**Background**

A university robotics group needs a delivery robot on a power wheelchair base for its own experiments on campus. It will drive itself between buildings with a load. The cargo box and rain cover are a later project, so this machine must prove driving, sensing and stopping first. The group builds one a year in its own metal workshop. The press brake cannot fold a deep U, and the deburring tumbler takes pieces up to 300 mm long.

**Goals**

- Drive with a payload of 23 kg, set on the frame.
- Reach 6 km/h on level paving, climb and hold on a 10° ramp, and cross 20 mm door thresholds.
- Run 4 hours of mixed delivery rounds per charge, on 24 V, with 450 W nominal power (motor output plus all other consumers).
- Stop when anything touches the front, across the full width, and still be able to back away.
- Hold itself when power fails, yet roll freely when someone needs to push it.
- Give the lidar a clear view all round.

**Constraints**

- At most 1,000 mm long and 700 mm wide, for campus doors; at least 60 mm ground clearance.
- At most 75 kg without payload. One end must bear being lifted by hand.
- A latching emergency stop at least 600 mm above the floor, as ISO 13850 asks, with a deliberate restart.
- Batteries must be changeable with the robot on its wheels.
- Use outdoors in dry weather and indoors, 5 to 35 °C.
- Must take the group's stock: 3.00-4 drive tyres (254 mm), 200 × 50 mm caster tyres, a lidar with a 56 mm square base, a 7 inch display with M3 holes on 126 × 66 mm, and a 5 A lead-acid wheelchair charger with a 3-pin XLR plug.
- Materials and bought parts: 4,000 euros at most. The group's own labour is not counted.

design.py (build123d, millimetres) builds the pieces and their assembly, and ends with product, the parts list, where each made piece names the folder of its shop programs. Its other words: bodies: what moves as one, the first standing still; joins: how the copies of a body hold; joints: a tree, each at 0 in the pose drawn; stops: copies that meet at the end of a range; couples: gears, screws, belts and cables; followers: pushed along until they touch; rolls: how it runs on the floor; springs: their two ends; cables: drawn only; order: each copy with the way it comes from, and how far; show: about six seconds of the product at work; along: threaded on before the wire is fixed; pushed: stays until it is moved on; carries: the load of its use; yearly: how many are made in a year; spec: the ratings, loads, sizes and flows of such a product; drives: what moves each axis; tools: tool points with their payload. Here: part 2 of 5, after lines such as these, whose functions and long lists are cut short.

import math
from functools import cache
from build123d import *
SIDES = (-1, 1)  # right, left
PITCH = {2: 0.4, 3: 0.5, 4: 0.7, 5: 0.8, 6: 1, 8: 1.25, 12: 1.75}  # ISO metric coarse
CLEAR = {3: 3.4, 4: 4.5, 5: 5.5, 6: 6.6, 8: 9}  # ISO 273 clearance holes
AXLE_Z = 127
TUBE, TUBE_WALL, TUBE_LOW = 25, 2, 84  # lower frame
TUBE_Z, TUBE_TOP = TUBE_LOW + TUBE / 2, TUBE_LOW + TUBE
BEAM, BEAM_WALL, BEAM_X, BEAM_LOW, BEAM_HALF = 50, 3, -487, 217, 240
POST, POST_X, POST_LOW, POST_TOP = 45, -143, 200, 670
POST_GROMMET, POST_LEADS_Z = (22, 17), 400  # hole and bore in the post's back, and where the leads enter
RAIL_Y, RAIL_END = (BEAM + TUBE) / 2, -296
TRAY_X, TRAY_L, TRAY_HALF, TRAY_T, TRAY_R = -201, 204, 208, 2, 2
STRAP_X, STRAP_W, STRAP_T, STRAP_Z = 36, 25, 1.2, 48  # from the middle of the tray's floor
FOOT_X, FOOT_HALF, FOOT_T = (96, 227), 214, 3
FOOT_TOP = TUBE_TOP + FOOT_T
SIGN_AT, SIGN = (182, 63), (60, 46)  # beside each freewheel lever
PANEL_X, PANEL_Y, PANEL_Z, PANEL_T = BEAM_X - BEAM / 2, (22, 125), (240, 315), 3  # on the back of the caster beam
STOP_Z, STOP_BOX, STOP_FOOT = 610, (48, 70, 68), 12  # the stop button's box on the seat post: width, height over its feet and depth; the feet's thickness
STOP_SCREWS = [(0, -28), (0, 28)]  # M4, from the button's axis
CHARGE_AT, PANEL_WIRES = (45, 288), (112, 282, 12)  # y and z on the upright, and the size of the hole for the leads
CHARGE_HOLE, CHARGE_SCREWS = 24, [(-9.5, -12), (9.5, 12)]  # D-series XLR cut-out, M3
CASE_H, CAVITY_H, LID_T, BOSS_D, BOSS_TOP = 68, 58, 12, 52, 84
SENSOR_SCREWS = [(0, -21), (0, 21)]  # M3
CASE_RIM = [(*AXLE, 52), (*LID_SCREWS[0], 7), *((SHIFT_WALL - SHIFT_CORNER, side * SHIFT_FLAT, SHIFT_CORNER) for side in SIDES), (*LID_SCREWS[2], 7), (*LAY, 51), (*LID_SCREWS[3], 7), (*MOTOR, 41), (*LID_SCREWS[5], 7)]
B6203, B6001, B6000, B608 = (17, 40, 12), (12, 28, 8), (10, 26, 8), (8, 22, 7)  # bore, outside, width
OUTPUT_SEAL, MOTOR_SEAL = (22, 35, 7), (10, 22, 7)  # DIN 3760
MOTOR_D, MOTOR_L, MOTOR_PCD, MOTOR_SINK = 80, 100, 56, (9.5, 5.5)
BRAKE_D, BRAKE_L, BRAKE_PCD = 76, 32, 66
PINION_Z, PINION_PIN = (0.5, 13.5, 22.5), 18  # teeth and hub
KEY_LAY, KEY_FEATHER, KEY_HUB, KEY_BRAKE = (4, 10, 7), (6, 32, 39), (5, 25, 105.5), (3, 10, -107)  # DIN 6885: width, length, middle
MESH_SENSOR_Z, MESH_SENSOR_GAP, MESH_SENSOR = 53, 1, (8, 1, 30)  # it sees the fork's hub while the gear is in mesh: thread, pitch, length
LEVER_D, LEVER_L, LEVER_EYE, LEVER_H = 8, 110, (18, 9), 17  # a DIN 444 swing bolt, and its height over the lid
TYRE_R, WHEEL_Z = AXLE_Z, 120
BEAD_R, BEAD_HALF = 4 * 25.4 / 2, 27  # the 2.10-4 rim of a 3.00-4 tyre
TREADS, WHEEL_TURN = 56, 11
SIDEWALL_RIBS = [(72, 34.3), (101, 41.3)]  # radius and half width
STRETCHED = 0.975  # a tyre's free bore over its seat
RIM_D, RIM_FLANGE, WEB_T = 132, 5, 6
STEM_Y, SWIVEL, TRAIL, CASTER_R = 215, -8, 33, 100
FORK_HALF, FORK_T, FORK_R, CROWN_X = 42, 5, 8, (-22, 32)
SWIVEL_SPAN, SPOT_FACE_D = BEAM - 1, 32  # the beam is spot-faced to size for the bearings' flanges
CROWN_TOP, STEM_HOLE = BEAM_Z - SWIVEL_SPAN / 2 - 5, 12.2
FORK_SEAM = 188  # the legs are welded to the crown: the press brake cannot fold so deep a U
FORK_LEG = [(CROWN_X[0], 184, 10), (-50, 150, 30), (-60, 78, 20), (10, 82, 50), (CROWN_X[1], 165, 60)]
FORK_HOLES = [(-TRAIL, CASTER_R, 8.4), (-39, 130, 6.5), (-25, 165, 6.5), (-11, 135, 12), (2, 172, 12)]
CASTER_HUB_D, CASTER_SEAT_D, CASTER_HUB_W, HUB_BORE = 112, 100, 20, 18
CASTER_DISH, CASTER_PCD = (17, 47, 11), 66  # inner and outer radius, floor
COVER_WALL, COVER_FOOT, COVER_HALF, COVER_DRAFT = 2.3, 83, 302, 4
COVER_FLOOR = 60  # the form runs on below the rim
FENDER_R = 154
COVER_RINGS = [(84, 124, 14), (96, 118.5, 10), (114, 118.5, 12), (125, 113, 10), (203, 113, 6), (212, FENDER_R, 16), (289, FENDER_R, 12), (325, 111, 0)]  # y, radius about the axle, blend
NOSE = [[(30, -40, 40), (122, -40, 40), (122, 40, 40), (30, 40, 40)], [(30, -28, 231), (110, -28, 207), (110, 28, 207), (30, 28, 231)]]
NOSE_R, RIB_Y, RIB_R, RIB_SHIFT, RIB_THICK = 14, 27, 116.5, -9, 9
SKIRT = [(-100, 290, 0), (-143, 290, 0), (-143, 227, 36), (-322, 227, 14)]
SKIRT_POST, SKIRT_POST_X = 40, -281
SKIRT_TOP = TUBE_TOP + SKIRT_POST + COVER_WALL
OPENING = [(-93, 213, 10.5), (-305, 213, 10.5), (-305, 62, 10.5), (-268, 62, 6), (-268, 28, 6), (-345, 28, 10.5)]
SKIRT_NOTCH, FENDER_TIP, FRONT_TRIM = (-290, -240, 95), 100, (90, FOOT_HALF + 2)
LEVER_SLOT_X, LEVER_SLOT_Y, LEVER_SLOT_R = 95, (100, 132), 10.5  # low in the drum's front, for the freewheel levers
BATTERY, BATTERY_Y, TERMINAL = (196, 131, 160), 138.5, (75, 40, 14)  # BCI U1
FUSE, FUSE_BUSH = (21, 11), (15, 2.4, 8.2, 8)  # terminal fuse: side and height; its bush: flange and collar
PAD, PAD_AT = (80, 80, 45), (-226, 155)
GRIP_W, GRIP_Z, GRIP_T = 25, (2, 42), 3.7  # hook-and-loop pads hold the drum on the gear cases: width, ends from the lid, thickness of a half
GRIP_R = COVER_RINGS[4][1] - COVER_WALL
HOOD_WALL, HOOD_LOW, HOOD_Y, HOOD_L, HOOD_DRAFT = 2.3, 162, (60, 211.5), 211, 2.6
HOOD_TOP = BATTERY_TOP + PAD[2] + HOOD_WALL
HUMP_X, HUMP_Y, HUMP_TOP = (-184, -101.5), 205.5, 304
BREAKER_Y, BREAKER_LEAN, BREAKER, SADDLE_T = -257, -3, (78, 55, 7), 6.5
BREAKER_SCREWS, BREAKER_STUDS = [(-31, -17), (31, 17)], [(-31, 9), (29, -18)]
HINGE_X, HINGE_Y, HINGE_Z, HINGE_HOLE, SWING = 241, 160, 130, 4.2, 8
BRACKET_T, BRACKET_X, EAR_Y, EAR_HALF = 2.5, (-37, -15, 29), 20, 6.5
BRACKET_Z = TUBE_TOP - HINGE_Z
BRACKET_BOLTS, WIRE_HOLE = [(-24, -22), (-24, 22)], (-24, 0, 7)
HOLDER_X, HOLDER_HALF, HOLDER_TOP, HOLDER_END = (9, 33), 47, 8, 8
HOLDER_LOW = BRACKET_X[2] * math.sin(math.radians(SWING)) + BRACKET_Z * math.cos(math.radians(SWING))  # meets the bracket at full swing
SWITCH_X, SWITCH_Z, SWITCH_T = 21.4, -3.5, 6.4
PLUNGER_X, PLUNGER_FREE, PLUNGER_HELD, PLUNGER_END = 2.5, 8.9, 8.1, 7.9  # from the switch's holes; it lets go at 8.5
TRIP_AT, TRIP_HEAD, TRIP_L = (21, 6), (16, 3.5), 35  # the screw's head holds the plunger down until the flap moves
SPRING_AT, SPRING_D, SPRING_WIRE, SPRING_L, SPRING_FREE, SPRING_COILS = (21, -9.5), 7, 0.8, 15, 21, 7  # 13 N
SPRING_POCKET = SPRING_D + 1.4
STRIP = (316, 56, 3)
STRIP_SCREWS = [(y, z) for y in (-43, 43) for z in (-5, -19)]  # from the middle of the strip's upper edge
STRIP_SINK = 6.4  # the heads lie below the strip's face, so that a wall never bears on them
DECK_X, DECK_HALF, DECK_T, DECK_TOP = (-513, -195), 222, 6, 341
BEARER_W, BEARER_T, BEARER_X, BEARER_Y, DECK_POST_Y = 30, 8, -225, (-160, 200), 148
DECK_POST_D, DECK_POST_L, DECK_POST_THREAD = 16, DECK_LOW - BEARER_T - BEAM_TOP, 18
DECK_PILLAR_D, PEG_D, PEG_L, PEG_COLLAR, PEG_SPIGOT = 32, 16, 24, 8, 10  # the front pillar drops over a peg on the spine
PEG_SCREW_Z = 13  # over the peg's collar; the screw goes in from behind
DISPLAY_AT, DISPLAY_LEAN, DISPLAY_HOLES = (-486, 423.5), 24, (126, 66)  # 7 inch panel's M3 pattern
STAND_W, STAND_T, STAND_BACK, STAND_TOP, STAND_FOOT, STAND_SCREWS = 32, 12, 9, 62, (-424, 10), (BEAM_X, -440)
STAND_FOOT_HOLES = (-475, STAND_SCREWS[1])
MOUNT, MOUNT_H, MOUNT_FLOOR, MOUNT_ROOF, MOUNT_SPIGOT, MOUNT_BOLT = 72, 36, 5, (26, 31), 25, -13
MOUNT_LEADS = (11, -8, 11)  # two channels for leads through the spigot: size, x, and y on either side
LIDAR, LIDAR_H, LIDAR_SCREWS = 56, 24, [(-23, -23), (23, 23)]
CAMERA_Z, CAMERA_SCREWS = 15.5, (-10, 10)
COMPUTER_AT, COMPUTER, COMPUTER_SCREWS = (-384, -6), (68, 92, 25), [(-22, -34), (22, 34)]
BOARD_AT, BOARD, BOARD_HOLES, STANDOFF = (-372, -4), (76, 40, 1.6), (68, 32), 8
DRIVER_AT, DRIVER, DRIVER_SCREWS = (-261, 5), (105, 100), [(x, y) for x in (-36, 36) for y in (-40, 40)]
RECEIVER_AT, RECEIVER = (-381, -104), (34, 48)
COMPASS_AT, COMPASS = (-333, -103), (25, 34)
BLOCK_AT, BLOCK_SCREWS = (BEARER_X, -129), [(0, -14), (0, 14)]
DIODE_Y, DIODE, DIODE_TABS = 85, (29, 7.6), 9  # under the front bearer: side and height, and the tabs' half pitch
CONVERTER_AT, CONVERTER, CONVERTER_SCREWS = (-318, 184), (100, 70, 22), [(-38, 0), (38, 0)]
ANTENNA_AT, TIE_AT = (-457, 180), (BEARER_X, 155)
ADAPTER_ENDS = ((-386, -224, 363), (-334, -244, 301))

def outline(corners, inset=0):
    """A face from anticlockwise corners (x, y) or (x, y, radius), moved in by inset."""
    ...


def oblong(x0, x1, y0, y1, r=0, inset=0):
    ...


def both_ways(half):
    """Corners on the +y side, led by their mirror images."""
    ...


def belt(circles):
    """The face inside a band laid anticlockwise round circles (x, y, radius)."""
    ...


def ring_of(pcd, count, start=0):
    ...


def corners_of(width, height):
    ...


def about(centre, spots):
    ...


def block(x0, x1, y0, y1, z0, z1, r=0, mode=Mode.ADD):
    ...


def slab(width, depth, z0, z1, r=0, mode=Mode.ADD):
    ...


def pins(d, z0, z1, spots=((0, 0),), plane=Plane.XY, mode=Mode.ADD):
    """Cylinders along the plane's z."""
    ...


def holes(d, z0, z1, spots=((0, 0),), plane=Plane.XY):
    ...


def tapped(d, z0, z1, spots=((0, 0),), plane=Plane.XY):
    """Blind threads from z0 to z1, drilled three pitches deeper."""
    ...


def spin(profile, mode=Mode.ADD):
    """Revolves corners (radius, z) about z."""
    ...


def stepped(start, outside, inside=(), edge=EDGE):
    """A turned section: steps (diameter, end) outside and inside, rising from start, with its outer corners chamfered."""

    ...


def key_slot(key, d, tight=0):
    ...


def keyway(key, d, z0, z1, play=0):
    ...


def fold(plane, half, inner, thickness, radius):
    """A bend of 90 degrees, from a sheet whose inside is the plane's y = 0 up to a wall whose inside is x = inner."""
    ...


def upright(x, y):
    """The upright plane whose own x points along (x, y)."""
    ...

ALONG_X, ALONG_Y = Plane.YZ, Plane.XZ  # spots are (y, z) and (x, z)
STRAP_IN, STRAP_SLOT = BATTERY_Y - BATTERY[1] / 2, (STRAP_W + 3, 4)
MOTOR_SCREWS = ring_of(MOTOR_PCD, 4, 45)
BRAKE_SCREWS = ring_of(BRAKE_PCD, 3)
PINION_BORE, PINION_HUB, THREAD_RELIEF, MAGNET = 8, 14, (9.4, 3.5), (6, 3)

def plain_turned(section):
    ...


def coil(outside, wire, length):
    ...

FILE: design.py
@cache
def make_drive_tyre():
    """Foam-filled; its beads are stretched over their seats, and the rim's flanges squeeze them by 0.3 a side."""
    half = [(TYRE_R, 17, 40), (122, 37, 10), (92, 44, 40), (RIM_D / 2 + 0.5, 32, 0), (RIM_D / 2 + 0.5, BEAD_HALF + 0.3, 0), (BEAD_R * STRETCHED, BEAD_HALF + 0.3, 0)]
    notch = Plane.XZ * outline([(124, 9), (130, 9), (130, 46), (105, 46), (105, 39), (117, 35), (121, 25)])
    with BuildPart() as notches:
        extrude(notch, 1.8, both=True)
    with BuildPart() as tyre:
        spin(both_ways(half))
        for r, z in SIDEWALL_RIBS:
            with Locations((0, 0, -z), (0, 0, z)):
                Torus(r, 1.2)
        for z in (-20, -7, 7, 20):
            revolve(Plane.XZ * oblong(TYRE_R - 3.5 - abs(z) / 20, TYRE_R + 2, z - 1.2, z + 1.2), Axis.Z, mode=Mode.SUBTRACT)
        add([Rot(0, 0, 360 * (k + half_step / 2) / TREADS) * Rot(180 * half_step, 0, 0) * notches.part for k in range(TREADS) for half_step in (0, 1)], mode=Mode.SUBTRACT)
    return tyre.part


# Casters
LEG_IN, CROWN_LOW = FORK_HALF - FORK_T, CROWN_TOP - FORK_T
SWIVEL_FLANGE, SWIVEL_PROUD = (30.5, 1.5), 1  # flanged bearing with an extended inner ring
SWIVEL_INSET = B6001[2] - SWIVEL_FLANGE[1]
STEM_SPACER_L = SWIVEL_SPAN - 2 * SWIVEL_INSET
STEM_SPACER_SECTION = stepped(0, [(17, STEM_SPACER_L)], [(STEM_HOLE, STEM_SPACER_L)])
HUB_SPACER_SECTION = stepped(0, [(12, 2 * (CASTER_HUB_W - B608[2]))], [(8.2, 2 * (CASTER_HUB_W - B608[2]))], 0.3)
AXLE_SPACER_SECTION = stepped(0, [(12, LEG_IN - CASTER_HUB_W)], [(8.2, LEG_IN - CASTER_HUB_W)], 0.3)
CASTER_HUB_SECTION = stepped(0, [(CASTER_SEAT_D, CASTER_HUB_W - 4), (CASTER_HUB_D, CASTER_HUB_W)], [(HUB_BORE, CASTER_HUB_W - B608[2]), (B608[1] - 0.08, CASTER_HUB_W)])
CASTER_BOLTS = ring_of(CASTER_PCD, 4)
LEG_TOP = CROWN_LOW - FORK_R


@cache
def make_fork_crown():
    with BuildPart() as crown:
        block(*CROWN_X, FORK_R - LEG_IN, LEG_IN - FORK_R, CROWN_LOW, CROWN_TOP)
        for side in SIDES:
            fold(Plane((0, 0, CROWN_LOW), x_dir=(0, side, 0), z_dir=(-side, 0, 0)), sorted(-side * x for x in CROWN_X), LEG_IN, FORK_T, FORK_R)
            block(*CROWN_X, *sorted((side * LEG_IN, side * FORK_HALF)), FORK_SEAM, LEG_TOP)
        holes(STEM_HOLE, CROWN_LOW, CROWN_TOP)
    return crown.part


@cache
def make_fork_leg():
    with BuildPart() as leg:
        extrude(outline([(CROWN_X[0], FORK_SEAM), *FORK_LEG, (CROWN_X[1], FORK_SEAM)]), FORK_T, dir=(0, 0, 1))
        for x, z, d in FORK_HOLES:
            holes(d, 0, FORK_T, [(x, z)])
    return leg.part


@cache
def make_stem_spacer():
    return plain_turned(STEM_SPACER_SECTION)


@cache
def make_hub_spacer():
    return plain_turned(HUB_SPACER_SECTION)


@cache
def make_axle_spacer():
    return plain_turned(AXLE_SPACER_SECTION)


@cache
def make_caster_hub():
    with BuildPart() as hub:
        spin(CASTER_HUB_SECTION)
        revolve(Plane.XZ * oblong(*CASTER_DISH, CASTER_HUB_W + 1), Axis.Z, mode=Mode.SUBTRACT)
        holes(CLEAR[5], 0, CASTER_HUB_W, CASTER_BOLTS)
    return hub.part


@cache
def make_caster_tyre():
    """Solid and ribbed; the hub's halves squeeze its foot by 0.3 a side."""
    foot, flange = CASTER_HUB_W - 3.7, CASTER_HUB_D / 2 + 0.5
    with BuildPart() as tyre:
        spin(both_ways([(CASTER_R, 20, 17), (76, 27, 24), (flange, 21, 0), (flange, foot, 0), (CASTER_SEAT_D / 2 * STRETCHED, foot, 0)]))
        for z, floor in ((0, 98), (-7, 97.8), (7, 97.8), (-13.5, 96), (13.5, 96)):
            revolve(Plane.XZ * oblong(floor, CASTER_R + 2, z - 0.8, z + 0.8), Axis.Z, mode=Mode.SUBTRACT)
    return tyre.part


# Covers
@cache
def cover_form(inset, floor=COVER_FLOOR):
    """The drive cover as a solid, inset from its outside: drum and fenders, nose, two ribs, and the skirts round the batteries."""
    rings = [(r, y, blend) for y, r, blend in COVER_RINGS]
    section = Pos(0, 0, AXLE_Z) * Rot(0, -COVER_DRAFT, 0) * outline(both_ways([*rings, (20 - inset, rings[-1][1], 0)]), inset)
    lean, reach = math.radians(COVER_DRAFT), COVER_RINGS[-1][0] - 5
    with BuildPart() as nose:
        loft([Face(Wire.make_polygon(corners)) for corners in NOSE], ruled=True)
        offset(amount=NOSE_R - inset, kind=Kind.ARC)
    with BuildPart() as ribs:
        with Locations(*[Location((RIB_SHIFT, side * RIB_Y, AXLE_Z), (90, 0, 0)) for side in SIDES]):
            Torus(RIB_R, RIB_THICK - inset)
        slab(400, 100, AXLE_Z + 40, 400, mode=Mode.INTERSECT)
    with BuildPart() as skirts:
        loft([Pos(0, 0, z) * outline(both_ways(SKIRT), inset + (z - floor) * math.tan(math.radians(3))) for z in (floor, SKIRT_TOP - inset)], ruled=True)
        fillet([e for e in skirts.edges().group_by(Axis.Z)[-1] if e.center().X < -120 and abs(e.center().Y) < 280], 7 - inset)
    with BuildPart() as form:
        revolve(section, Axis((0, 0, AXLE_Z), (0, -1, 0)), 180 - 2 * COVER_DRAFT)
        mirror(extrude(section, 90, dir=(math.sin(lean), 0, -math.cos(lean))), Plane.YZ)
        slab(80, 2 * reach, 30, AXLE_Z + 40)
        add([nose.part, ribs.part, skirts.part])
        slab(800, 2 * reach - 2, floor, 400, mode=Mode.INTERSECT)
    return form.part


SKIRT_SCREWS = [(SKIRT_POST_X, side * RAIL_Y) for side in SIDES]


def lever_slot(side):
    return oblong(LEVER_SLOT_X, FENDER_R, *sorted(side * y for y in LEVER_SLOT_Y), LEVER_SLOT_R)


@cache
def make_drive_cover():
    outer, inner = cover_form(0), cover_form(COVER_WALL)
    with BuildPart() as cover:
        add(outer)
        slab(800, 2 * COVER_HALF, COVER_FOOT, 400, mode=Mode.INTERSECT)
        add(inner, mode=Mode.SUBTRACT)
        extrude(outline(both_ways(OPENING)), 400, dir=(0, 0, 1), mode=Mode.SUBTRACT)
        block(FRONT_TRIM[0], 200, -FRONT_TRIM[1], FRONT_TRIM[1], 0, FOOT_TOP, mode=Mode.SUBTRACT)
        block(FRONT_TRIM[0], 200, -400, 400, 0, FENDER_TIP, mode=Mode.SUBTRACT)
        block(*SKIRT_NOTCH[:2], -400, 400, 0, SKIRT_NOTCH[2], mode=Mode.SUBTRACT)
        for side in SIDES:
            extrude(lever_slot(side), 400, dir=(0, 0, 1), mode=Mode.SUBTRACT)
        holes(CLEAR[5], TUBE_TOP, SKIRT_TOP, SKIRT_SCREWS)
    return cover.part


@cache
def hood_form(inset):
    """The right battery cover as a solid, inset from its outside; it runs on past its open inner side and its rim."""

    def drafted(plan, z_plan, low, top, draft, blend):
        with BuildPart() as shape:
            loft([Pos(0, 0, z) * oblong(*plan, inset=inset + (z - z_plan) * math.tan(math.radians(draft))) for z in (low, top - inset)], ruled=True)
            fillet(shape.edges().group_by(Axis.Z)[-1], blend - inset)
        return shape.part

    lower = drafted((TRAY_X - HOOD_L / 2, TRAY_X + HOOD_L / 2, -HOOD_Y[1], -30, 12), HOOD_LOW, HOOD_LOW - 10, HOOD_TOP, HOOD_DRAFT, 6)
    hump = drafted((*HUMP_X, -HUMP_Y, -36, 12), HOOD_TOP - 11, HOOD_TOP - 11, HUMP_TOP, 6, 8)
    with BuildPart() as form:
        add([lower, hump])
    return form.part


@cache
def make_right_battery_cover():
    outer, inner = hood_form(0), hood_form(HOOD_WALL)
    with BuildPart() as cover:
        add(outer)
        block(-400, 0, -400, -HOOD_Y[0], HOOD_LOW, 400, mode=Mode.INTERSECT)
        add(inner, mode=Mode.SUBTRACT)
    return cover.part


@cache
def make_left_battery_cover():
    with BuildPart() as cover:
        add(make_right_battery_cover().mirror(Plane.XZ))
    return cover.part


@cache
def make_cover_pad():
    with BuildPart() as pad:
        slab(*PAD[:2], 0, PAD[2])
    return pad.part


@cache
def make_hook_pad():
    """Stuck on the crown of a gear case."""
    with BuildPart() as pad:
        pins(2 * (GRIP_R - GRIP_T), *GRIP_Z)
        extrude(belt(CASE_RIM), CASE_H, dir=(0, 0, 1), mode=Mode.SUBTRACT)
        block(-GRIP_W / 2, GRIP_W / 2, 0, FENDER_R, *GRIP_Z, mode=Mode.INTERSECT)
    return pad.part


@cache
def make_loop_pad():
    """Stuck inside the drum, over a hook pad."""
    with BuildPart() as pad:
        pins(2 * GRIP_R, *GRIP_Z)
        holes(2 * (GRIP_R - GRIP_T), *GRIP_Z)
        block(-GRIP_W / 2, GRIP_W / 2, 0, FENDER_R, *GRIP_Z, mode=Mode.INTERSECT)
    return pad.part


@cache
def make_breaker_saddle():
    with BuildPart() as saddle:
        slab(*BREAKER[:2], -12, 0, 6)
        holes(2 * FENDER_R, -50, 50, [(0, -SADDLE_T - FENDER_R)], ALONG_Y)
        holes(3, -12, 0, BREAKER_SCREWS)
    return saddle.part


# Bumper
BRACKET_NECK = EAR_Y - BRACKET_T
BRACKET_PLAN = [(BRACKET_X[2], BRACKET_NECK - 2, 2), (BRACKET_X[1], BRACKET_NECK - 2, 0), (BRACKET_X[1], 30, 3), (BRACKET_X[0], 30, 3)]
EAR_CORNERS = [(-EAR_HALF, BRACKET_Z + BRACKET_T, 0), (EAR_HALF, BRACKET_Z + BRACKET_T, 0), (EAR_HALF, EAR_HALF, 6), (-EAR_HALF, EAR_HALF, 6)]
WELD_NUT = (9, 3.5, 6)  # the trip screw is set from above and locked from below, in a DIN 929 nut: flats, height, pilot hole
BRACKET_HOLES = [*((*spot, CLEAR[5]) for spot in BRACKET_BOLTS), WIRE_HOLE, (*TRIP_AT, WELD_NUT[2])]
STRIP_PLANE = Plane((HOLDER_X[1], 0, HOLDER_TOP), x_dir=(0, 1, 0), z_dir=(math.cos(math.radians(SWING)), 0, math.sin(math.radians(SWING))))
SWITCH_SCREWS = [(SWITCH_X + side * 4.75, SWITCH_Z) for side in SIDES]
LEAD_NOTCH_TOP = SWITCH_Z - 4.5  # the switch's leads leave through the holder's back


@cache
def make_bumper_bracket():
    with BuildPart() as bracket:
        extrude(Pos(0, 0, BRACKET_Z) * outline(both_ways(BRACKET_PLAN)), BRACKET_T, dir=(0, 0, -1))
        slab(2 * EAR_HALF, 2 * BRACKET_NECK, BRACKET_Z - BRACKET_T, BRACKET_Z)
        for side in SIDES:
            fold(upright(0, side).shift_origin((0, 0, BRACKET_Z)), (-EAR_HALF, EAR_HALF), EAR_Y, BRACKET_T, BRACKET_T)
            extrude(Pos(0, side * EAR_Y) * (Plane.XZ * outline(EAR_CORNERS)), BRACKET_T, dir=(0, side, 0))
        holes(HINGE_HOLE, -30, 30, plane=ALONG_Y)
        for x, y, d in (*BRACKET_HOLES, (*SPRING_AT, 3)):
            holes(d, BRACKET_Z - BRACKET_T, BRACKET_Z, [(x, y)])
    return bracket.part


@cache
def make_bumper_holder():
    """A ladder with the switch in its middle. Its heels rest on the bracket; its underside is the hard stop."""
    rear, front = HOLDER_X
    toe, inner, lug = front + (HOLDER_TOP - HOLDER_LOW) * math.tan(math.radians(SWING)), HOLDER_HALF - HOLDER_END, (EAR_Y - 6.3, EAR_Y - 0.3)
    with BuildPart() as holder:
        extrude(Plane.XZ * outline([(rear, HOLDER_LOW), (toe, HOLDER_LOW), (front, HOLDER_TOP), (rear, HOLDER_TOP)]), HOLDER_HALF, both=True)
        for y0, y1 in ((-inner, -16), (-SWITCH_T / 2, inner)):
            block(rear + 2.2, front - 1.4, y0, y1, HOLDER_LOW, HOLDER_TOP, mode=Mode.SUBTRACT)
        for side in SIDES:
            extrude(Pos(0, side * lug[0]) * (Plane.XZ * outline([(-8, -9), (rear, -9), (rear, HOLDER_TOP), (-8, HOLDER_TOP)])), lug[1] - lug[0], dir=(0, side, 0))
            extrude(Pos(0, side * lug[0]) * (Plane.XZ * outline([(-8, BRACKET_Z), (-4, BRACKET_Z), (1, -9), (-8, -9)])), 4, dir=(0, side, 0))
        holes(4.4, -30, 30, plane=ALONG_Y)
        holes(SPRING_POCKET, HOLDER_LOW, BRACKET_Z + SPRING_L, [SPRING_AT])
        extrude(Pos(*SPRING_AT, HOLDER_LOW) * belt([(x, 0, SPRING_POCKET / 2) for x in (0, 3)]), 8, dir=(0, 0, 1), mode=Mode.SUBTRACT)  # room for the spring's lean
        holes(1.9, SWITCH_T / 2, 12, SWITCH_SCREWS, ALONG_Y)
        holes(5, -HOLDER_HALF, -inner, SWITCH_SCREWS, ALONG_Y)  # for the screwdriver
        block(rear, rear + 3, -SWITCH_T / 2, SWITCH_T / 2, HOLDER_LOW, LEAD_NOTCH_TOP, mode=Mode.SUBTRACT)
        holes(2.4, -10.5, 0, STRIP_SCREWS, STRIP_PLANE)
    return holder.part


@cache
def make_bumper_strip():
    with BuildPart() as strip:
        block(-STRIP[0] / 2, STRIP[0] / 2, -STRIP[1], 0, 0, STRIP[2], 1.5)
        with Locations(*[(x, y, STRIP[2]) for x, y in STRIP_SCREWS]):
            CounterSinkHole(1.6, STRIP_SINK / 2, STRIP[2], 90)
    return strip.part


@cache
def make_bumper_spring():
    return coil(SPRING_D, SPRING_WIRE, SPRING_L)


# Deck
STAND_Y = [side * DISPLAY_HOLES[0] / 2 for side in SIDES]
RECEIVER_POSTS, COMPASS_POSTS = (corners_of(w - 7, d - 7) for w, d in (RECEIVER, COMPASS))
BOARD_POSTS = about(BOARD_AT, corners_of(*BOARD_HOLES[::-1]))
SENSOR_POSTS = about(RECEIVER_AT, RECEIVER_POSTS) + about(COMPASS_AT, COMPASS_POSTS)
M4_SPOTS = [(x, y) for y in STAND_Y for x in STAND_SCREWS] + about(DRIVER_AT, DRIVER_SCREWS) + about(BLOCK_AT, BLOCK_SCREWS) + about(CONVERTER_AT, CONVERTER_SCREWS) + about(COMPUTER_AT, COMPUTER_SCREWS) + [ANTENNA_AT, TIE_AT]
BEARER_SPOTS = [spot for spot in M4_SPOTS if spot[0] in (BEAM_X, BEARER_X)]
DECK_POSTS = [(BEAM_X, -DECK_POST_Y), (BEAM_X, DECK_POST_Y), (BEARER_X, 0)]
SPARE_HOLES = about((-464, -108), corners_of(53, 13))
SMALL_SPARE_HOLES = [(-343, -39), (-349, -51)]
DECK_CABLE_HOLE = (-335, 66, 25)
COUNTERSINK = 13.6  # ISO 10642 M6
REAR_BEARER_Y = (-DECK_POST_Y - 14, DECK_POST_Y + 14)


@cache
def make_deck():
    with BuildPart() as deck:
        block(*DECK_X, -DECK_HALF, DECK_HALF, 0, DECK_T)
        holes(CLEAR[4], 0, DECK_T, M4_SPOTS + SPARE_HOLES)
        holes(CLEAR[3], 0, DECK_T, SENSOR_POSTS + SMALL_SPARE_HOLES)
        holes(DECK_CABLE_HOLE[2], 0, DECK_T, [DECK_CABLE_HOLE[:2]])
    return deck.part


def bearer(x, span, threads=()):
    with BuildPart() as bar:
        block(-BEARER_W / 2, BEARER_W / 2, *span, -BEARER_T, 0)
        holes(CLEAR[4], -BEARER_T, 0, [(0, y) for at, y in BEARER_SPOTS if at == x])
        for y in threads:
            holes(5, -BEARER_T, 0, [(0, y)])
        with Locations(*[(0, y) for at, y in DECK_POSTS if at == x]):
            CounterSinkHole(CLEAR[6] / 2, COUNTERSINK / 2, BEARER_T, 90)
    return bar.part


@cache
def make_front_bearer():
    return bearer(BEARER_X, BEARER_Y, [DIODE_Y])


@cache
def make_rear_bearer():
    return bearer(BEAM_X, REAR_BEARER_Y)


PILLAR_L, PILLAR_BORE = DECK_POST_L - PEG_COLLAR, PEG_L + 1
DECK_POST_SECTION = stepped(0, [(DECK_POST_D, DECK_POST_L)])
DECK_PILLAR_SECTION = stepped(0, [(DECK_PILLAR_D, PILLAR_L)], [(PEG_D, PILLAR_BORE), (0, PILLAR_L)])
DECK_PEG_SECTION = stepped(-BEAM_WALL, [(PEG_SPIGOT - 0.1, 0), (DECK_PILLAR_D, PEG_COLLAR), (PEG_D - 0.1, PEG_COLLAR + PEG_L)])


@cache
def make_deck_post():
    with BuildPart() as post:
        spin(DECK_POST_SECTION)
        tapped(6, 0, DECK_POST_THREAD)
        tapped(6, DECK_POST_L, DECK_POST_L - DECK_POST_THREAD)
    return post.part


@cache
def make_deck_pillar():
    with BuildPart() as pillar:
        spin(DECK_PILLAR_SECTION)
        holes(6 - PITCH[6], 0, PILLAR_L)
        holes(6, PILLAR_L - DECK_POST_THREAD, PILLAR_L)
        with Locations(Plane((-DECK_PILLAR_D / 2, 0, PEG_SCREW_Z), z_dir=(-1, 0, 0))):
            CounterSinkHole(CLEAR[6] / 2, COUNTERSINK / 2, DECK_PILLAR_D / 2, 90)
    return pillar.part


@cache
def make_deck_peg():
    with BuildPart() as peg:
        spin(DECK_PEG_SECTION)
        holes(6, -PEG_D, PEG_D, [(0, PEG_COLLAR + PEG_SCREW_Z)], ALONG_X)
    return peg.part


# The display's plane: z points out of its back, y up its slope
DISPLAY_PLANE = Plane((DISPLAY_AT[0], 0, DISPLAY_AT[1]), x_dir=(0, 1, 0), z_dir=(math.cos(math.radians(DISPLAY_LEAN)), 0, -math.sin(math.radians(DISPLAY_LEAN))))


@cache
def make_display_bracket():
    def slope(back, up=None, height=None):
        lean = math.radians(DISPLAY_LEAN)
        up = (height - DISPLAY_AT[1] + back * math.sin(lean)) / math.cos(lean) if up is None else up
        point = DISPLAY_PLANE.from_local_coords((0, up, back))
        return (point.X, point.Z)

    toe, foot, back = STAND_FOOT[0], DECK_TOP + STAND_FOOT[1], STAND_BACK + STAND_T
    corners = [(*slope(STAND_BACK, height=DECK_TOP), 1.5), (toe, DECK_TOP), (toe, foot, 3), (*slope(back, height=foot), 14), (*slope(back, STAND_TOP), 6), (*slope(STAND_BACK, STAND_TOP), 2)]
    with BuildPart() as stand:
        extrude(Plane.XZ * outline(corners), STAND_W / 2, both=True)
        holes(CLEAR[3], STAND_BACK, back + 1, [(0, side * DISPLAY_HOLES[1] / 2) for side in SIDES], DISPLAY_PLANE)
        holes(5, DECK_TOP, DECK_TOP + 8.5, [(x, 0) for x in STAND_SCREWS])  # M4 heat-set inserts
        holes(CLEAR[4], DECK_TOP, foot + 2, [(x, 0) for x in STAND_FOOT_HOLES])
    return stand.part


@cache
def make_lidar_mount():
    """A cage on a spigot in the seat post; the lidar sits in its roof and the camera looks through its front wall."""
    half, spigot, pillar = MOUNT / 2, POST - 2 * TUBE_WALL - 0.5, 8
    with BuildPart() as mount:
        slab(MOUNT, MOUNT, 0, MOUNT_H, 2)
        slab(spigot, spigot, -MOUNT_SPIGOT, 0, 4)
        chamfer(mount.edges().group_by(Axis.Z)[0], 1)
        block(pillar - half, half - pillar, -half, half, MOUNT_FLOOR, MOUNT_ROOF[0], mode=Mode.SUBTRACT)
        block(-half, half - 3, pillar - half, half - pillar, MOUNT_FLOOR, MOUNT_ROOF[0], mode=Mode.SUBTRACT)
        slab(LIDAR + 0.6, LIDAR + 0.6, MOUNT_ROOF[1], MOUNT_H, 6, Mode.SUBTRACT)
        holes(CLEAR[3], *MOUNT_ROOF, LIDAR_SCREWS)
        holes(6.5, 0, MOUNT_FLOOR, LIDAR_SCREWS)  # for the key
        holes(MOUNT_LEADS[0], -MOUNT_SPIGOT, MOUNT_FLOOR, [(MOUNT_LEADS[1], side * MOUNT_LEADS[2]) for side in SIDES])
        holes(CLEAR[5], -half, half, [(0, MOUNT_BOLT)], ALONG_X)
        holes(11, 0, half, [(0, CAMERA_Z)], ALONG_X)
        holes(CLEAR[3], 0, half, [(y, CAMERA_Z) for y in CAMERA_SCREWS], ALONG_X)
    return mount.part


@cache
def make_stop_box():
    """About the button's axis; its open back stands on the seat post, into which the leads go."""
    width, height, depth = STOP_BOX
    with BuildPart() as box:
        slab(width, width, -depth, 0, 4)
        slab(width, height, -depth, STOP_FOOT - depth, 4)
        slab(width - 2 * PANEL_T, width - 2 * PANEL_T, -depth, -PANEL_T, 1, Mode.SUBTRACT)
        holes(22.3, -PANEL_T, 0)
        holes(5, -depth, 8.5 - depth, STOP_SCREWS)  # M4 heat-set inserts
    return box.part


@cache
def make_interface_board():
    with BuildPart() as board:
        slab(*BOARD[:2], 0, BOARD[2], 2)
        holes(3.2, 0, BOARD[2], corners_of(*BOARD_HOLES))
    return board.part


# Bought units
MOTOR_BELLS, MOTOR_BEARINGS, BRUSH_Z = (-12, -76), (-11, -95), -80.5
MOTOR_LEADS = (-MOTOR_D / 2 - 3, -88)  # x and z of the lead outlet


@cache
def make_motor_shell():
    with BuildPart() as shell:
        spin(stepped(MOTOR_BELLS[1], [(MOTOR_D, MOTOR_BELLS[0])], [(MOTOR_D - 7, MOTOR_BELLS[0])]))
    return shell.part


@cache
def make_motor_magnet():
    with BuildPart() as magnet:
        revolve(Rot(0, 0, -65) * (Plane.XZ * oblong(28.5, MOTOR_D / 2 - 3.5, -66, -20)), Axis.Z, 130)
    return magnet.part


@cache
def make_motor_front_bell():
    with BuildPart() as bell:
        spin(stepped(MOTOR_BELLS[0], [(MOTOR_D, 0), (MOTOR_SEAL[1] - 0.04, 3)], [(B6000[1], MOTOR_BEARINGS[0] + B6000[2]), (12, 3)]))
        holes(5, -11, 0, MOTOR_SCREWS)
    return bell.part


@cache
def make_motor_rear_bell():
    """Its back is the brake's steel rubbing face."""
    with BuildPart() as bell:
        spin(stepped(-MOTOR_L, [(MOTOR_D, MOTOR_BELLS[1])], [(12, MOTOR_BEARINGS[1]), (B6000[1], MOTOR_BEARINGS[1] + B6000[2]), (56, MOTOR_BELLS[1])]))
        pins(14, MOTOR_LEADS[0], -30, [(0, MOTOR_LEADS[1])], ALONG_X)
        holes(8, -MOTOR_D, MOTOR_D, [(0, BRUSH_Z - 1)], ALONG_Y)
        holes(4, -MOTOR_L, 8 - MOTOR_L, BRAKE_SCREWS)
    return bell.part


@cache
def make_motor_brush():
    with BuildPart() as brush:
        pins(8, 12.1, MOTOR_D / 2, [(0, BRUSH_Z - 1)], ALONG_Y)
        pins(11, MOTOR_D / 2, MOTOR_D / 2 + 4, [(0, BRUSH_Z - 1)], ALONG_Y)
    return brush.part


@cache
def make_motor_bearing():
    return plain_turned(stepped(0, [B6000[1:]], [(B6000[0] + 0.04, B6000[2])], 0.3))


@cache
def make_motor_armature():
    shoulder = PINION_Z[0] + LID_T
    with BuildPart() as armature:
        spin(stepped(-MOTOR_L - 15, [(10, MOTOR_BEARINGS[1] + B6000[2]), (14, -86), (24, -76), (48, -66), (56, -20), (48, -13), (14, MOTOR_BEARINGS[0]), (10, shoulder), (PINION_BORE - 0.02, PINION_Z[2] + LID_T)]))
        holes(3, -66, -20, ring_of(55, 12))  # winding slots
        holes(3, -10, 10, [(0, PINION_PIN + LID_T)], ALONG_X)
        key_slot(KEY_BRAKE, 10, tight=0.02)
    return armature.part


BRAKE_DISC, BRAKE_PLATE = 5.5, 9.5


@cache
def make_brake_body():
    with BuildPart() as body:
        spin(stepped(BRAKE_PLATE + 0.15, [(BRAKE_D, BRAKE_L)], [(19, BRAKE_L)]))
        pins(7, 0, BRAKE_PLATE + 1, BRAKE_SCREWS)
        holes(4.3, 0, BRAKE_L, BRAKE_SCREWS)
    return body.part


@cache
def make_brake_plate():
    with BuildPart() as plate:
        pins(BRAKE_D - 1, BRAKE_DISC, BRAKE_PLATE)
        holes(19, BRAKE_DISC, BRAKE_PLATE)
        holes(7.4, BRAKE_DISC, BRAKE_PLATE, BRAKE_SCREWS)
    return plate.part


@cache
def make_brake_disc():
    with BuildPart() as disc:
        pins(57, 0, BRAKE_DISC)
        pins(18, 0, 14)
        holes(10, 0, 14)
        keyway(KEY_BRAKE, 10, 0, 14)
    return disc.part


@cache
def make_wheel_sensor():
    with BuildPart() as sensor:
        extrude(belt([(*SENSOR_SCREWS[0], 5), (0, 0, 12), (*SENSOR_SCREWS[1], 5), (0, 0, 12)]), 3, dir=(0, 0, 1))
        pins(20, 3, 9)
        holes(CLEAR[3], 0, 3, SENSOR_SCREWS)
    return sensor.part


@cache
def make_mesh_sensor():
    """Its face lies on z = 0."""
    return plain_turned(stepped(0, [(MESH_SENSOR[0], MESH_SENSOR[2])]))


@cache
def make_freewheel_lever():
    eye, width = LEVER_EYE
    with BuildPart() as lever:
        pins(eye, -width / 2, width / 2)
        pins(LEVER_D, 0, LEVER_L, plane=ALONG_X)
        holes(LEVER_D, -width, width)
    return lever.part


@cache
def make_lever_knob():
    with BuildPart() as knob:
        with Locations((0, 0, 10)):
            Sphere(12.5)
        slab(25, 25, -3, 0, mode=Mode.SUBTRACT)
        holes(LEVER_D, 0, 15.5)
    return knob.part


@cache
def make_battery():
    x, y, rise = TERMINAL
    with BuildPart() as battery:
        slab(BATTERY[0] - 2, BATTERY[1] - 2, 0, BATTERY[2], 7)
        slab(*BATTERY[:2], BATTERY[2] - 20, BATTERY[2], 8)
        pins(16, BATTERY[2], BATTERY[2] + rise, [(side * x, y) for side in SIDES])
        holes(6, BATTERY[2] + 2, BATTERY[2] + rise, [(side * x, y) for side in SIDES])
    return battery.part


@cache
def make_battery_strap():
    """Over the battery, out through the tray's wall, under its floor and up again; drawn about the middle of the floor."""
    out, low = STRAP_IN + BATTERY[1], STRAP_Z - STRAP_T / 2
    path = [(STRAP_IN, -TRAY_T), (TRAY_HALF, -TRAY_T), (TRAY_HALF, low), (out, low), (out, BATTERY[2]), (STRAP_IN, BATTERY[2])]
    with BuildPart() as strap:
        extrude(Plane.YZ * outline(path, -STRAP_T), STRAP_W / 2, both=True)
        extrude(Plane.YZ * outline(path), STRAP_W, both=True, mode=Mode.SUBTRACT)
        block(-15, 15, BATTERY_Y - 18, BATTERY_Y + 18, BATTERY[2] + STRAP_T, BATTERY[2] + 10, 3)  # cam buckle
    return strap.part


LUG_SEAT, STUD_COLLAR = BREAKER[2] + 8, 2  # a lug is clamped on its stud's collar


@cache
def make_breaker_body():
    with BuildPart() as body:
        block(-22, 21, -26, 26, 0, 31, 4)
        fillet(body.edges().group_by(Axis.Z)[-1], 3)
        slab(*BREAKER[:2], 0, BREAKER[2], 6)
        pins(14, BREAKER[2], LUG_SEAT - STUD_COLLAR, BREAKER_STUDS)
        holes(4, 0, BREAKER[2], BREAKER_SCREWS)
        block(-16, -13, -20, 20, 30, 31, mode=Mode.SUBTRACT)
    return body.part


@cache
def make_breaker_lever():
    with BuildPart() as lever:
        extrude(Pos(0, 0, 31) * belt([(6, -20, 3.5), (17, -9, 4)]), 5, dir=(0, 0, 1))
    return lever.part


@cache
def make_breaker_button():
    with BuildPart() as button:
        block(-1, 6, 13, 21, 31, 39, 2)
    return button.part


@cache
def make_breaker_stud():
    return plain_turned(stepped(-STUD_COLLAR, [(12, 0), (6, 11)]))


@cache
def make_breaker_cap():
    """A stud's rubber cap, hanging on its tether."""
    with BuildPart() as cap:
        extrude(Plane.YZ.offset(4) * outline([(-26, 15), (-39, 12), (-51, -3), (-49, -4), (-38, 10), (-26, 13)]), 2.5, dir=(1, 0, 0))
        block(0, 14, -58, -44, -13, -1, 7)
        fillet([e for e in cap.edges().filter_by(GeomType.CIRCLE) if e.center().Z < -12], 5)
    return cap.part


@cache
def make_stud_cap():
    """The other cap sits on the rear stud; its tether loops to the breaker's far side."""
    x, y = BREAKER_STUDS[0]
    with BuildPart() as cap:
        pins(14, LUG_SEAT + 9, LUG_SEAT + 15, [(x, y)])
        fillet(cap.edges().group_by(Axis.Z)[-1], 3)
        holes(6, LUG_SEAT + 9, LUG_SEAT + 11, [(x, y)])
        with BuildSketch(Plane.XY.offset(LUG_SEAT + 10)):
            with BuildLine():
                ThreePointArc((x, y + 5), (x + 6, y + 23), (-6, 31))
                Line((-6, 31), (-2, 27.3))
            trace(line_width=2)
        extrude(amount=1.5)
    return cap.part


LUG_T, LUG_END = 1.6, 52


@cache
def make_cable_lug(stud=6):
    with BuildPart() as lug:
        block(-stud - 0.5, 16, -stud, stud, 0, LUG_T, 5)
        pins(9, 11, 22, [(0, 4.5)], ALONG_X)
        holes(stud + 0.4, 0, LUG_T)
    return lug.part


@cache
def make_lug_sleeve():
    with BuildPart() as sleeve:
        pins(11, 22, LUG_END, [(0, 4.5)], ALONG_X)
    return sleeve.part


@cache
def make_terminal_fuse():
    """Clamped between a battery's terminal and its lug."""
    side, height = FUSE
    with BuildPart() as fuse:
        slab(side, side, 0, height, 3)
        holes(FUSE_BUSH[2] + 0.2, 0, height)
    return fuse.part


@cache
def make_fuse_bush():
    """Keeps the terminal's bolt off the lug."""
    flange, thickness, collar, length = FUSE_BUSH
    return plain_turned(stepped(-length, [(collar, 0), (flange, thickness)], [(6.3, thickness)], 0.3))


BLOCK_STUD, BLOCK_H, BRANCH_AT = (0, -8), 19, (6, 21, 19)
CRIMP_PIN, CRIMP_SCREW = (2.7, 11), 7.5  # a crimp pin's diameter and reach, and how deep in the terminal its screw stands
BRANCH_SCREW = [(BRANCH_AT[0], BRANCH_AT[1] - CRIMP_SCREW)]


@cache
def make_power_block():
    with BuildPart() as body:
        slab(31, 44, 0, 14, 5)
        block(-11, 11, -19, 4, 14, BLOCK_H - STUD_COLLAR, 4)
        block(-4, 14, 8, BRANCH_AT[1], 14, 25, 2)  # branch fuse and terminal
        for d, deep in ((7, 4), (CRIMP_PIN[0], CRIMP_PIN[1] + 0.5)):
            holes(d, -BRANCH_AT[1], deep - BRANCH_AT[1], [BRANCH_AT[::2]], ALONG_Y)
        holes(3, BRANCH_AT[2] + 0.5, 25, BRANCH_SCREW)
        block(11, 15.5, -5, 4, 14, 20)  # main terminal, ahead of the fuse
        holes(4, 0, 8, BLOCK_SCREWS)
    return body.part

@cache
def make_power_stud():
    return plain_turned(stepped(-STUD_COLLAR, [(12, 0), (6, 11)]))


CONTACTOR_TAB_T = 2


@cache
def make_contactor():
    """About its bolt; z points away from the post."""
    with BuildPart() as relay:
        block(-14, 14, -38, -9, 0, 19, 2)
        for x, y in corners_of(14, 14):
            block(x - 3, x + 3, y - 24, y - 23, 19, 25)
    return relay.part


@cache
def make_contactor_bracket():
    """Steel, so that the post's bolt clamps nothing that creeps."""
    with BuildPart() as bracket:
        extrude(outline([(-8, -9), (8, -9), (8, 8, 3), (-8, 8, 3)]), CONTACTOR_TAB_T)
        holes(CLEAR[6], 0, CONTACTOR_TAB_T)
    return bracket.part


@cache
def make_bypass_diode():
    side, height = DIODE
    with BuildPart() as diode:
        slab(side, side, 0, height, 2)
        holes(5.3, 0, height)
        for x, y in corners_of(2 * DIODE_TABS, 2 * DIODE_TABS):
            block(x - 0.4, x + 0.4, y - 3.2, y + 3.2, height, height + 11)
    return diode.part


@cache
def make_precharge_resistor():
    """Beside the diode; its two lugs lie on the diode's tabs."""
    near = DIODE[0] / 2 + 3
    with BuildPart() as resistor:
        block(-13, 13, near, near + 9.5, 2, 11.5, 0.5)
        for side in SIDES:
            block(*sorted(side * (DIODE_TABS + x) for x in (0.4, 1)), DIODE_TABS - 2, near, DIODE[1] + 1, DIODE[1] + 3.5)
    return resistor.part


@cache
def make_crimp_boot():
    """Its pin points to -z."""
    return plain_turned(stepped(-CRIMP_PIN[1], [(CRIMP_PIN[0], -4), (7, 0), (9, 9)], [(0, 1), (6, 9)]))


DRIVER_BOARD, DRIVER_TERMINALS, TERMINAL_X, TERMINAL_Z = (15, 16.6), range(-30, 31, 12), 49, 23
TERMINAL_SCREWS = [(TERMINAL_X - CRIMP_SCREW, y) for y in DRIVER_TERMINALS]


@cache
def make_driver_plate():
    with BuildPart() as plate:
        slab(*DRIVER, 0, 6, 3)
        pins(6, 6, DRIVER_BOARD[0], corners_of(DRIVER[0] - 8, DRIVER[1] - 8))
        holes(4, 0, 6, DRIVER_SCREWS)
    return plate.part


@cache
def make_driver_heat_sink():
    top = DRIVER_BOARD[1]
    with BuildPart() as sink:
        slab(DRIVER[0] - 2, DRIVER[1] - 2, *DRIVER_BOARD, 2)
        block(-38, 14, -46, 47, top, 42)
        with Locations((-12, 0, 34)):
            with GridLocations(4.6, 0, 11, 1):
                Box(2.6, 100, 22, mode=Mode.SUBTRACT)
        block(34, TERMINAL_X, -36, 36, top, 32)  # screw terminals
        holes(6, 29, 32, TERMINAL_SCREWS)
        holes(3, TERMINAL_Z + 0.5, 29, TERMINAL_SCREWS)
        for d, deep in ((7, 4), (CRIMP_PIN[0], CRIMP_PIN[1] + 0.5)):
            holes(d, TERMINAL_X - deep, TERMINAL_X, [(y, TERMINAL_Z) for y in DRIVER_TERMINALS], ALONG_X)
    return sink.part


@cache
def make_driver_capacitor():
    return plain_turned([(0, 0), (6.2, 0), (6.2, 22, 1.2), (0, 22)])


@cache
def make_driver_header():
    with BuildPart() as header:
        block(-50, -41, -28, 2, DRIVER_BOARD[1], 26)
        block(-48.5, -42.5, -26, 0, 22, 26, mode=Mode.SUBTRACT)
    return header.part


@cache
def make_computer():
    top = COMPUTER[2]
    with BuildPart() as case:
        slab(*COMPUTER[:2], 0, top, 4)
        with Locations((-22, 0, top)):
            with GridLocations(4, 0, 5, 1):
                Box(2, 84, 8, mode=Mode.SUBTRACT)
        for x in (-20, -2, 18):  # USB and network sockets
            block(x - 7, x + 7, -COMPUTER[1] / 2, 6 - COMPUTER[1] / 2, 5, 19, mode=Mode.SUBTRACT)
        holes(4, 0, 8, COMPUTER_SCREWS)
        holes(3, top - 7, top, about((-COMPUTER_AT[0], -COMPUTER_AT[1]), BOARD_POSTS))
    return case.part


def module(size, posts):
    with BuildPart() as board:
        slab(*size, 0, 1.6, 2)
        holes(3.2, 0, 1.6, posts)
        block(size[0] / 2 - 4, size[0] / 2 - 1.5, -8, 8, 1.6, 10)  # pin header
    return board.part


@cache
def make_receiver_board():
    return module(RECEIVER, RECEIVER_POSTS)


@cache
def make_receiver_can():
    with BuildPart() as can:
        slab(16, 13, 1.6, 4.2, 0.5)
    return can.part


@cache
def make_compass_board():
    return module(COMPASS, COMPASS_POSTS)


@cache
def make_compass_chip():
    with BuildPart() as chip:
        slab(7, 9, 1.6, 3)
    return chip.part


@cache
def make_converter():
    with BuildPart() as box:
        slab(*CONVERTER[:2], 0, CONVERTER[2], 3)
        fillet(box.edges().group_by(Axis.Z)[-1], 2.5)
        holes(4, 0, 8, CONVERTER_SCREWS)
    return box.part


@cache
def make_antenna():
    with BuildPart() as puck:
        slab(54, 58, 0, 19, 13)
        fillet(puck.edges().group_by(Axis.Z)[-1], 6)
        holes(4, 0, 8)
    return puck.part


TIE_Z = 14


@cache
def make_cable_tie():
    """A screwed saddle with its tie, whose tail stands up."""
    with BuildPart() as tie:
        slab(12, 16, 0, 8, 2)
        pins(13, -2, 2, [(0, TIE_Z)], ALONG_X)
        holes(10, -2, 2, [(0, TIE_Z)], ALONG_X)
        block(-1.2, 1.2, -0.6, 0.6, TIE_Z + 5.5, 66)
        holes(4, 0, 7)
    return tie.part


@cache
def make_wire_grommet():
    """Its groove takes the footplate and the bumper bracket."""
    return plain_turned(stepped(-BRACKET_T - 1.5, [(10, -BRACKET_T), (WIRE_HOLE[2], FOOT_T), (10, FOOT_T + 1.5)], [(4.5, FOOT_T + 1.5)]))


@cache
def make_clip(bore, rise):
    """A split loop along x on an adhesive foot."""
    with BuildPart() as clip:
        slab(14, 14, 0, 1.2, 2)
        slab(6, 4, 1.2, rise)
        pins(bore + 2.4, -3, 3, [(0, rise)], ALONG_X)
        holes(bore, -3, 3, [(0, rise)], ALONG_X)
        slab(6, 0.8, rise, rise + bore, mode=Mode.SUBTRACT)
    return clip.part


ADAPTER_L = math.dist(*ADAPTER_ENDS)


@cache
def make_usb_adapter():
    """Hangs between its cables, over the deck's edge."""
    with BuildPart() as adapter:
        loft([Pos(0, 0, z) * oblong(-w, w, -t, t, 3) for z, w, t in ((0, 5, 4), (20, 13, 6.5), (ADAPTER_L - 10, 13, 6.5))], ruled=True)
    return adapter.part


@cache
def make_usb_plug():
    with BuildPart() as plug:
        slab(14, 8, ADAPTER_L - 10, ADAPTER_L + 2, 2)
    return plug.part


@cache
def make_display_glass():
    with BuildPart() as glass:
        slab(193, 113, -1.5, 1.5, 6)
    return glass.part


@cache
def make_display_back():
    with BuildPart() as back:
        slab(170, 102, 1.5, 7, 2)
        pins(8, 7, STAND_BACK, corners_of(*DISPLAY_HOLES))
        slab(65, 56, 7, 15, 3)  # controller
        holes(3, 3.5, STAND_BACK, corners_of(*DISPLAY_HOLES))
    return back.part


@cache
def make_lidar_base():
    with BuildPart() as base:
        slab(LIDAR, LIDAR, 0, LIDAR_H, 6)
        fillet(base.edges().group_by(Axis.Z)[-1], 2)
        holes(20, 12, LIDAR_H)
        holes(3, 0, 7, LIDAR_SCREWS)
    return base.part


@cache
def make_lidar_head():
    with BuildPart() as head:
        spin([(0, 12), (9.95, 12), (9.95, LIDAR_H + 0.5), (26, LIDAR_H + 0.5), (25.5, 32), (24.5, 32), (22.5, 47), (23, 47), (21.5, 56, 5), (0, 57)])
        holes(9, 21.5, 30, [(0, 39.5)], ALONG_X)  # the beam's window
    return head.part


@cache
def make_camera():
    with BuildPart() as camera:
        slab(28, 18, -10, 0, 2)
        pins(10, 0, 3)
        holes(3, -6, 0, [(x, 0) for x in CAMERA_SCREWS])
    return camera.part


@cache
def make_switch_case():
    """A 20 x 10 microswitch about its mounting holes; the plunger points to +y."""
    with BuildPart() as case:
        block(-9.9, 9.9, -2.9, 7.3, 0, SWITCH_T, 0.4)
        holes(2.35, 0, SWITCH_T, [(-4.75, 0), (4.75, 0)])
        holes(2.1, -7.3, -5, [(PLUNGER_X, SWITCH_T / 2)], ALONG_Y)
        for x in (-8, 0.8, 8):
            block(x - 0.25, x + 0.25, -9.3, -2.9, 1.6, 4.8)
    return case.part


@cache
def make_switch_plunger():
    """Drawn held down."""
    with BuildPart() as plunger:
        pins(2, -PLUNGER_HELD, 2.8 - PLUNGER_HELD, [(PLUNGER_X, SWITCH_T / 2)], ALONG_Y)
        fillet(plunger.edges().group_by(Axis.Y)[-1], 0.4)
    return plunger.part


@cache
def make_freewheel_sign():
    """It says that a wheel has no brake while its lever is up, and that both levers go down before anyone lets go."""
    with BuildPart() as sign:
        slab(*SIGN, 0, 0.3, 3)
    return sign.part


@cache
def make_tape_patch():
    with BuildPart() as tape:
        slab(26, 48, 0, 0.4)
    return tape.part


@cache
def make_stop_body():
    return plain_turned(stepped(-13, [(22, 0), (29.5, 11)], [(0, 5), (18.3, 11)]))


@cache
def make_stop_head():
    return plain_turned([(0, 10.2), (9, 10.2), (9, 20), (20, 20, 1.5), (20, 39, 9.5), (0, 39)])


@cache
def make_stop_nut():
    return plain_turned(stepped(-PANEL_T - 6, [(29, -PANEL_T)], [(22, -PANEL_T)]))


@cache
def make_stop_contacts():
    with BuildPart() as contacts:
        slab(29.5, 29.5, -19, -13, 2)
        slab(38, 9.7, -47, -19)
    return contacts.part


@cache
def make_start_body():
    with BuildPart() as body:
        spin(stepped(-26, [(14, -15), (16, 0), (18, 2)], [(0, -3.1), (12.2, 2)]))
        for side in SIDES:
            block(4 * side - 0.25, 4 * side + 0.25, -1.4, 1.4, -33, -26)
    return body.part


@cache
def make_start_cap():
    return plain_turned(stepped(-0.5, [(12, 2.3)], edge=0.3))


CHARGE_PINS = [(-4, 0), (4, 0), (0, 4)]  # plus, minus and inhibit


@cache
def make_charge_socket():
    """The contacts lie deep in its insert, out of reach."""
    with BuildPart() as socket:
        slab(26, 31, 0, 2, 3.5)
        pins(CHARGE_HOLE - 0.4, -19, 0)
        revolve(Plane.XZ * oblong(7.9, 9.6, -12, 2), Axis.Z, mode=Mode.SUBTRACT)
        holes(2.5, -12, 2, CHARGE_PINS)
        pins(2.5, -26, -19, CHARGE_PINS)
        block(-4, 4, -14, -13, 2, 9)  # latch
        holes(3.2, 0, 2, CHARGE_SCREWS)
    return socket.part


@cache
def make_post_grommet():
    hole, bore = POST_GROMMET
    return plain_turned(stepped(-TUBE_WALL - 2, [(hole + 3, -TUBE_WALL), (hole, 0), (hole + 4, 2)], [(bore, 2)]))


@cache
def make_panel_grommet():
    return plain_turned(stepped(-PANEL_T - 2, [(14.5, -PANEL_T), (PANEL_WIRES[2], 0), (16, 2)], [(8, 2)]))


# Standard parts
FLATS = {3: 5.5, 4: 7, 5: 8, 6: 10, 8: 13, 12: 18}
NUT_H = {3: (2.4, 4), 4: (3.2, 5), 5: (4.7, 6.2), 6: (5.2, 7), 8: (6.8, 9.2), 12: (10.8, 14.4)}  # plain, and with its nylon ring
KEY_FLATS = {3: 2.5, 4: 3, 5: 4, 6: 5, 8: 6}
WASHERS = {4: (4.3, 9, 0.8), 5: (5.3, 10, 1), 6: (6.4, 12, 1.6), 12: (13, 24, 2.5)}
LARGE_WASHER, THIN_NUT, START_NUT = (4.3, 12, 1), (8, 13, 4), (16, 18, 3)


def hexagon(flats, z0, z1, mode=Mode.ADD):
    extrude(Pos(0, 0, z0) * outline(ring_of(flats / math.cos(math.pi / 6), 6)), z1 - z0, dir=(0, 0, 1), mode=mode)


def shank(d, length):
    return [(0, -length), (0.4 * d, -length), (d / 2, 0.1 * d - length), (d / 2, 0)]


@cache
def make_cap_screw(d, length):
    head = {3: 5.5, 4: 7, 5: 8.5, 6: 10, 8: 13}[d] / 2
    with BuildPart() as screw:
        spin([*shank(d, length), (head, 0), (head, 0.9 * d), (head - 0.1 * d, d), (0, d)])
        hexagon(KEY_FLATS[d], 0.45 * d, d, Mode.SUBTRACT)
    return screw.part


@cache
def make_button_screw(d, length):
    with BuildPart() as screw:
        spin([*shank(d, length), (0.9 * d, 0), (0.9 * d, 0.15 * d), (0.7 * d, 0.4 * d), (0.4 * d, 0.55 * d), (0, 0.55 * d)])
        hexagon(0.62 * d, 0.2 * d, d, Mode.SUBTRACT)
    return screw.part


@cache
def make_countersunk_screw(d, length):
    with BuildPart() as screw:
        spin([*shank(d, length)[:-1], (d / 2, -0.62 * d), (1.12 * d, 0), (0, 0)])
        hexagon(0.66 * d, -0.4 * d, 0, Mode.SUBTRACT)
    return screw.part


@cache
def make_trip_screw():
    head, height = TRIP_HEAD
    with BuildPart() as screw:
        spin([*shank(4, TRIP_L), (head / 2, 0), (head / 2, height - 0.4), (head / 2 - 0.4, height), (0, height)])
    return screw.part


@cache
def make_wood_screw(d, length):
    with BuildPart() as screw:
        spin([(0, -length), (0.1, -length), (d / 2, 1.2 * d - length), (d / 2, -d / 2), (d, 0), (0, 0)])
        for width, depth in ((d, 0.22 * d), (0.22 * d, d)):
            slab(width, depth, -0.35 * d, 0, mode=Mode.SUBTRACT)
    return screw.part


@cache
def make_hex_bolt(d, length):
    with BuildPart() as bolt:
        spin([*shank(d, length), (0, 0)])
        hexagon(FLATS[d], 0, {5: 3.5, 6: 4, 8: 5.3}[d])
    return bolt.part


@cache
def make_tapping_screw(d, length):
    with BuildPart() as screw:
        spin([(0, -length), (0.1 * d, -length), (d / 2, 0.8 * d - length), (d / 2, 0), (0.95 * d, 0), (0.95 * d, 0.45 * d), (0.6 * d, 0.8 * d), (0, 0.8 * d)])
        for width, depth in ((d, 0.22 * d), (0.22 * d, d)):
            slab(width, depth, 0.4 * d, d, mode=Mode.SUBTRACT)
    return screw.part
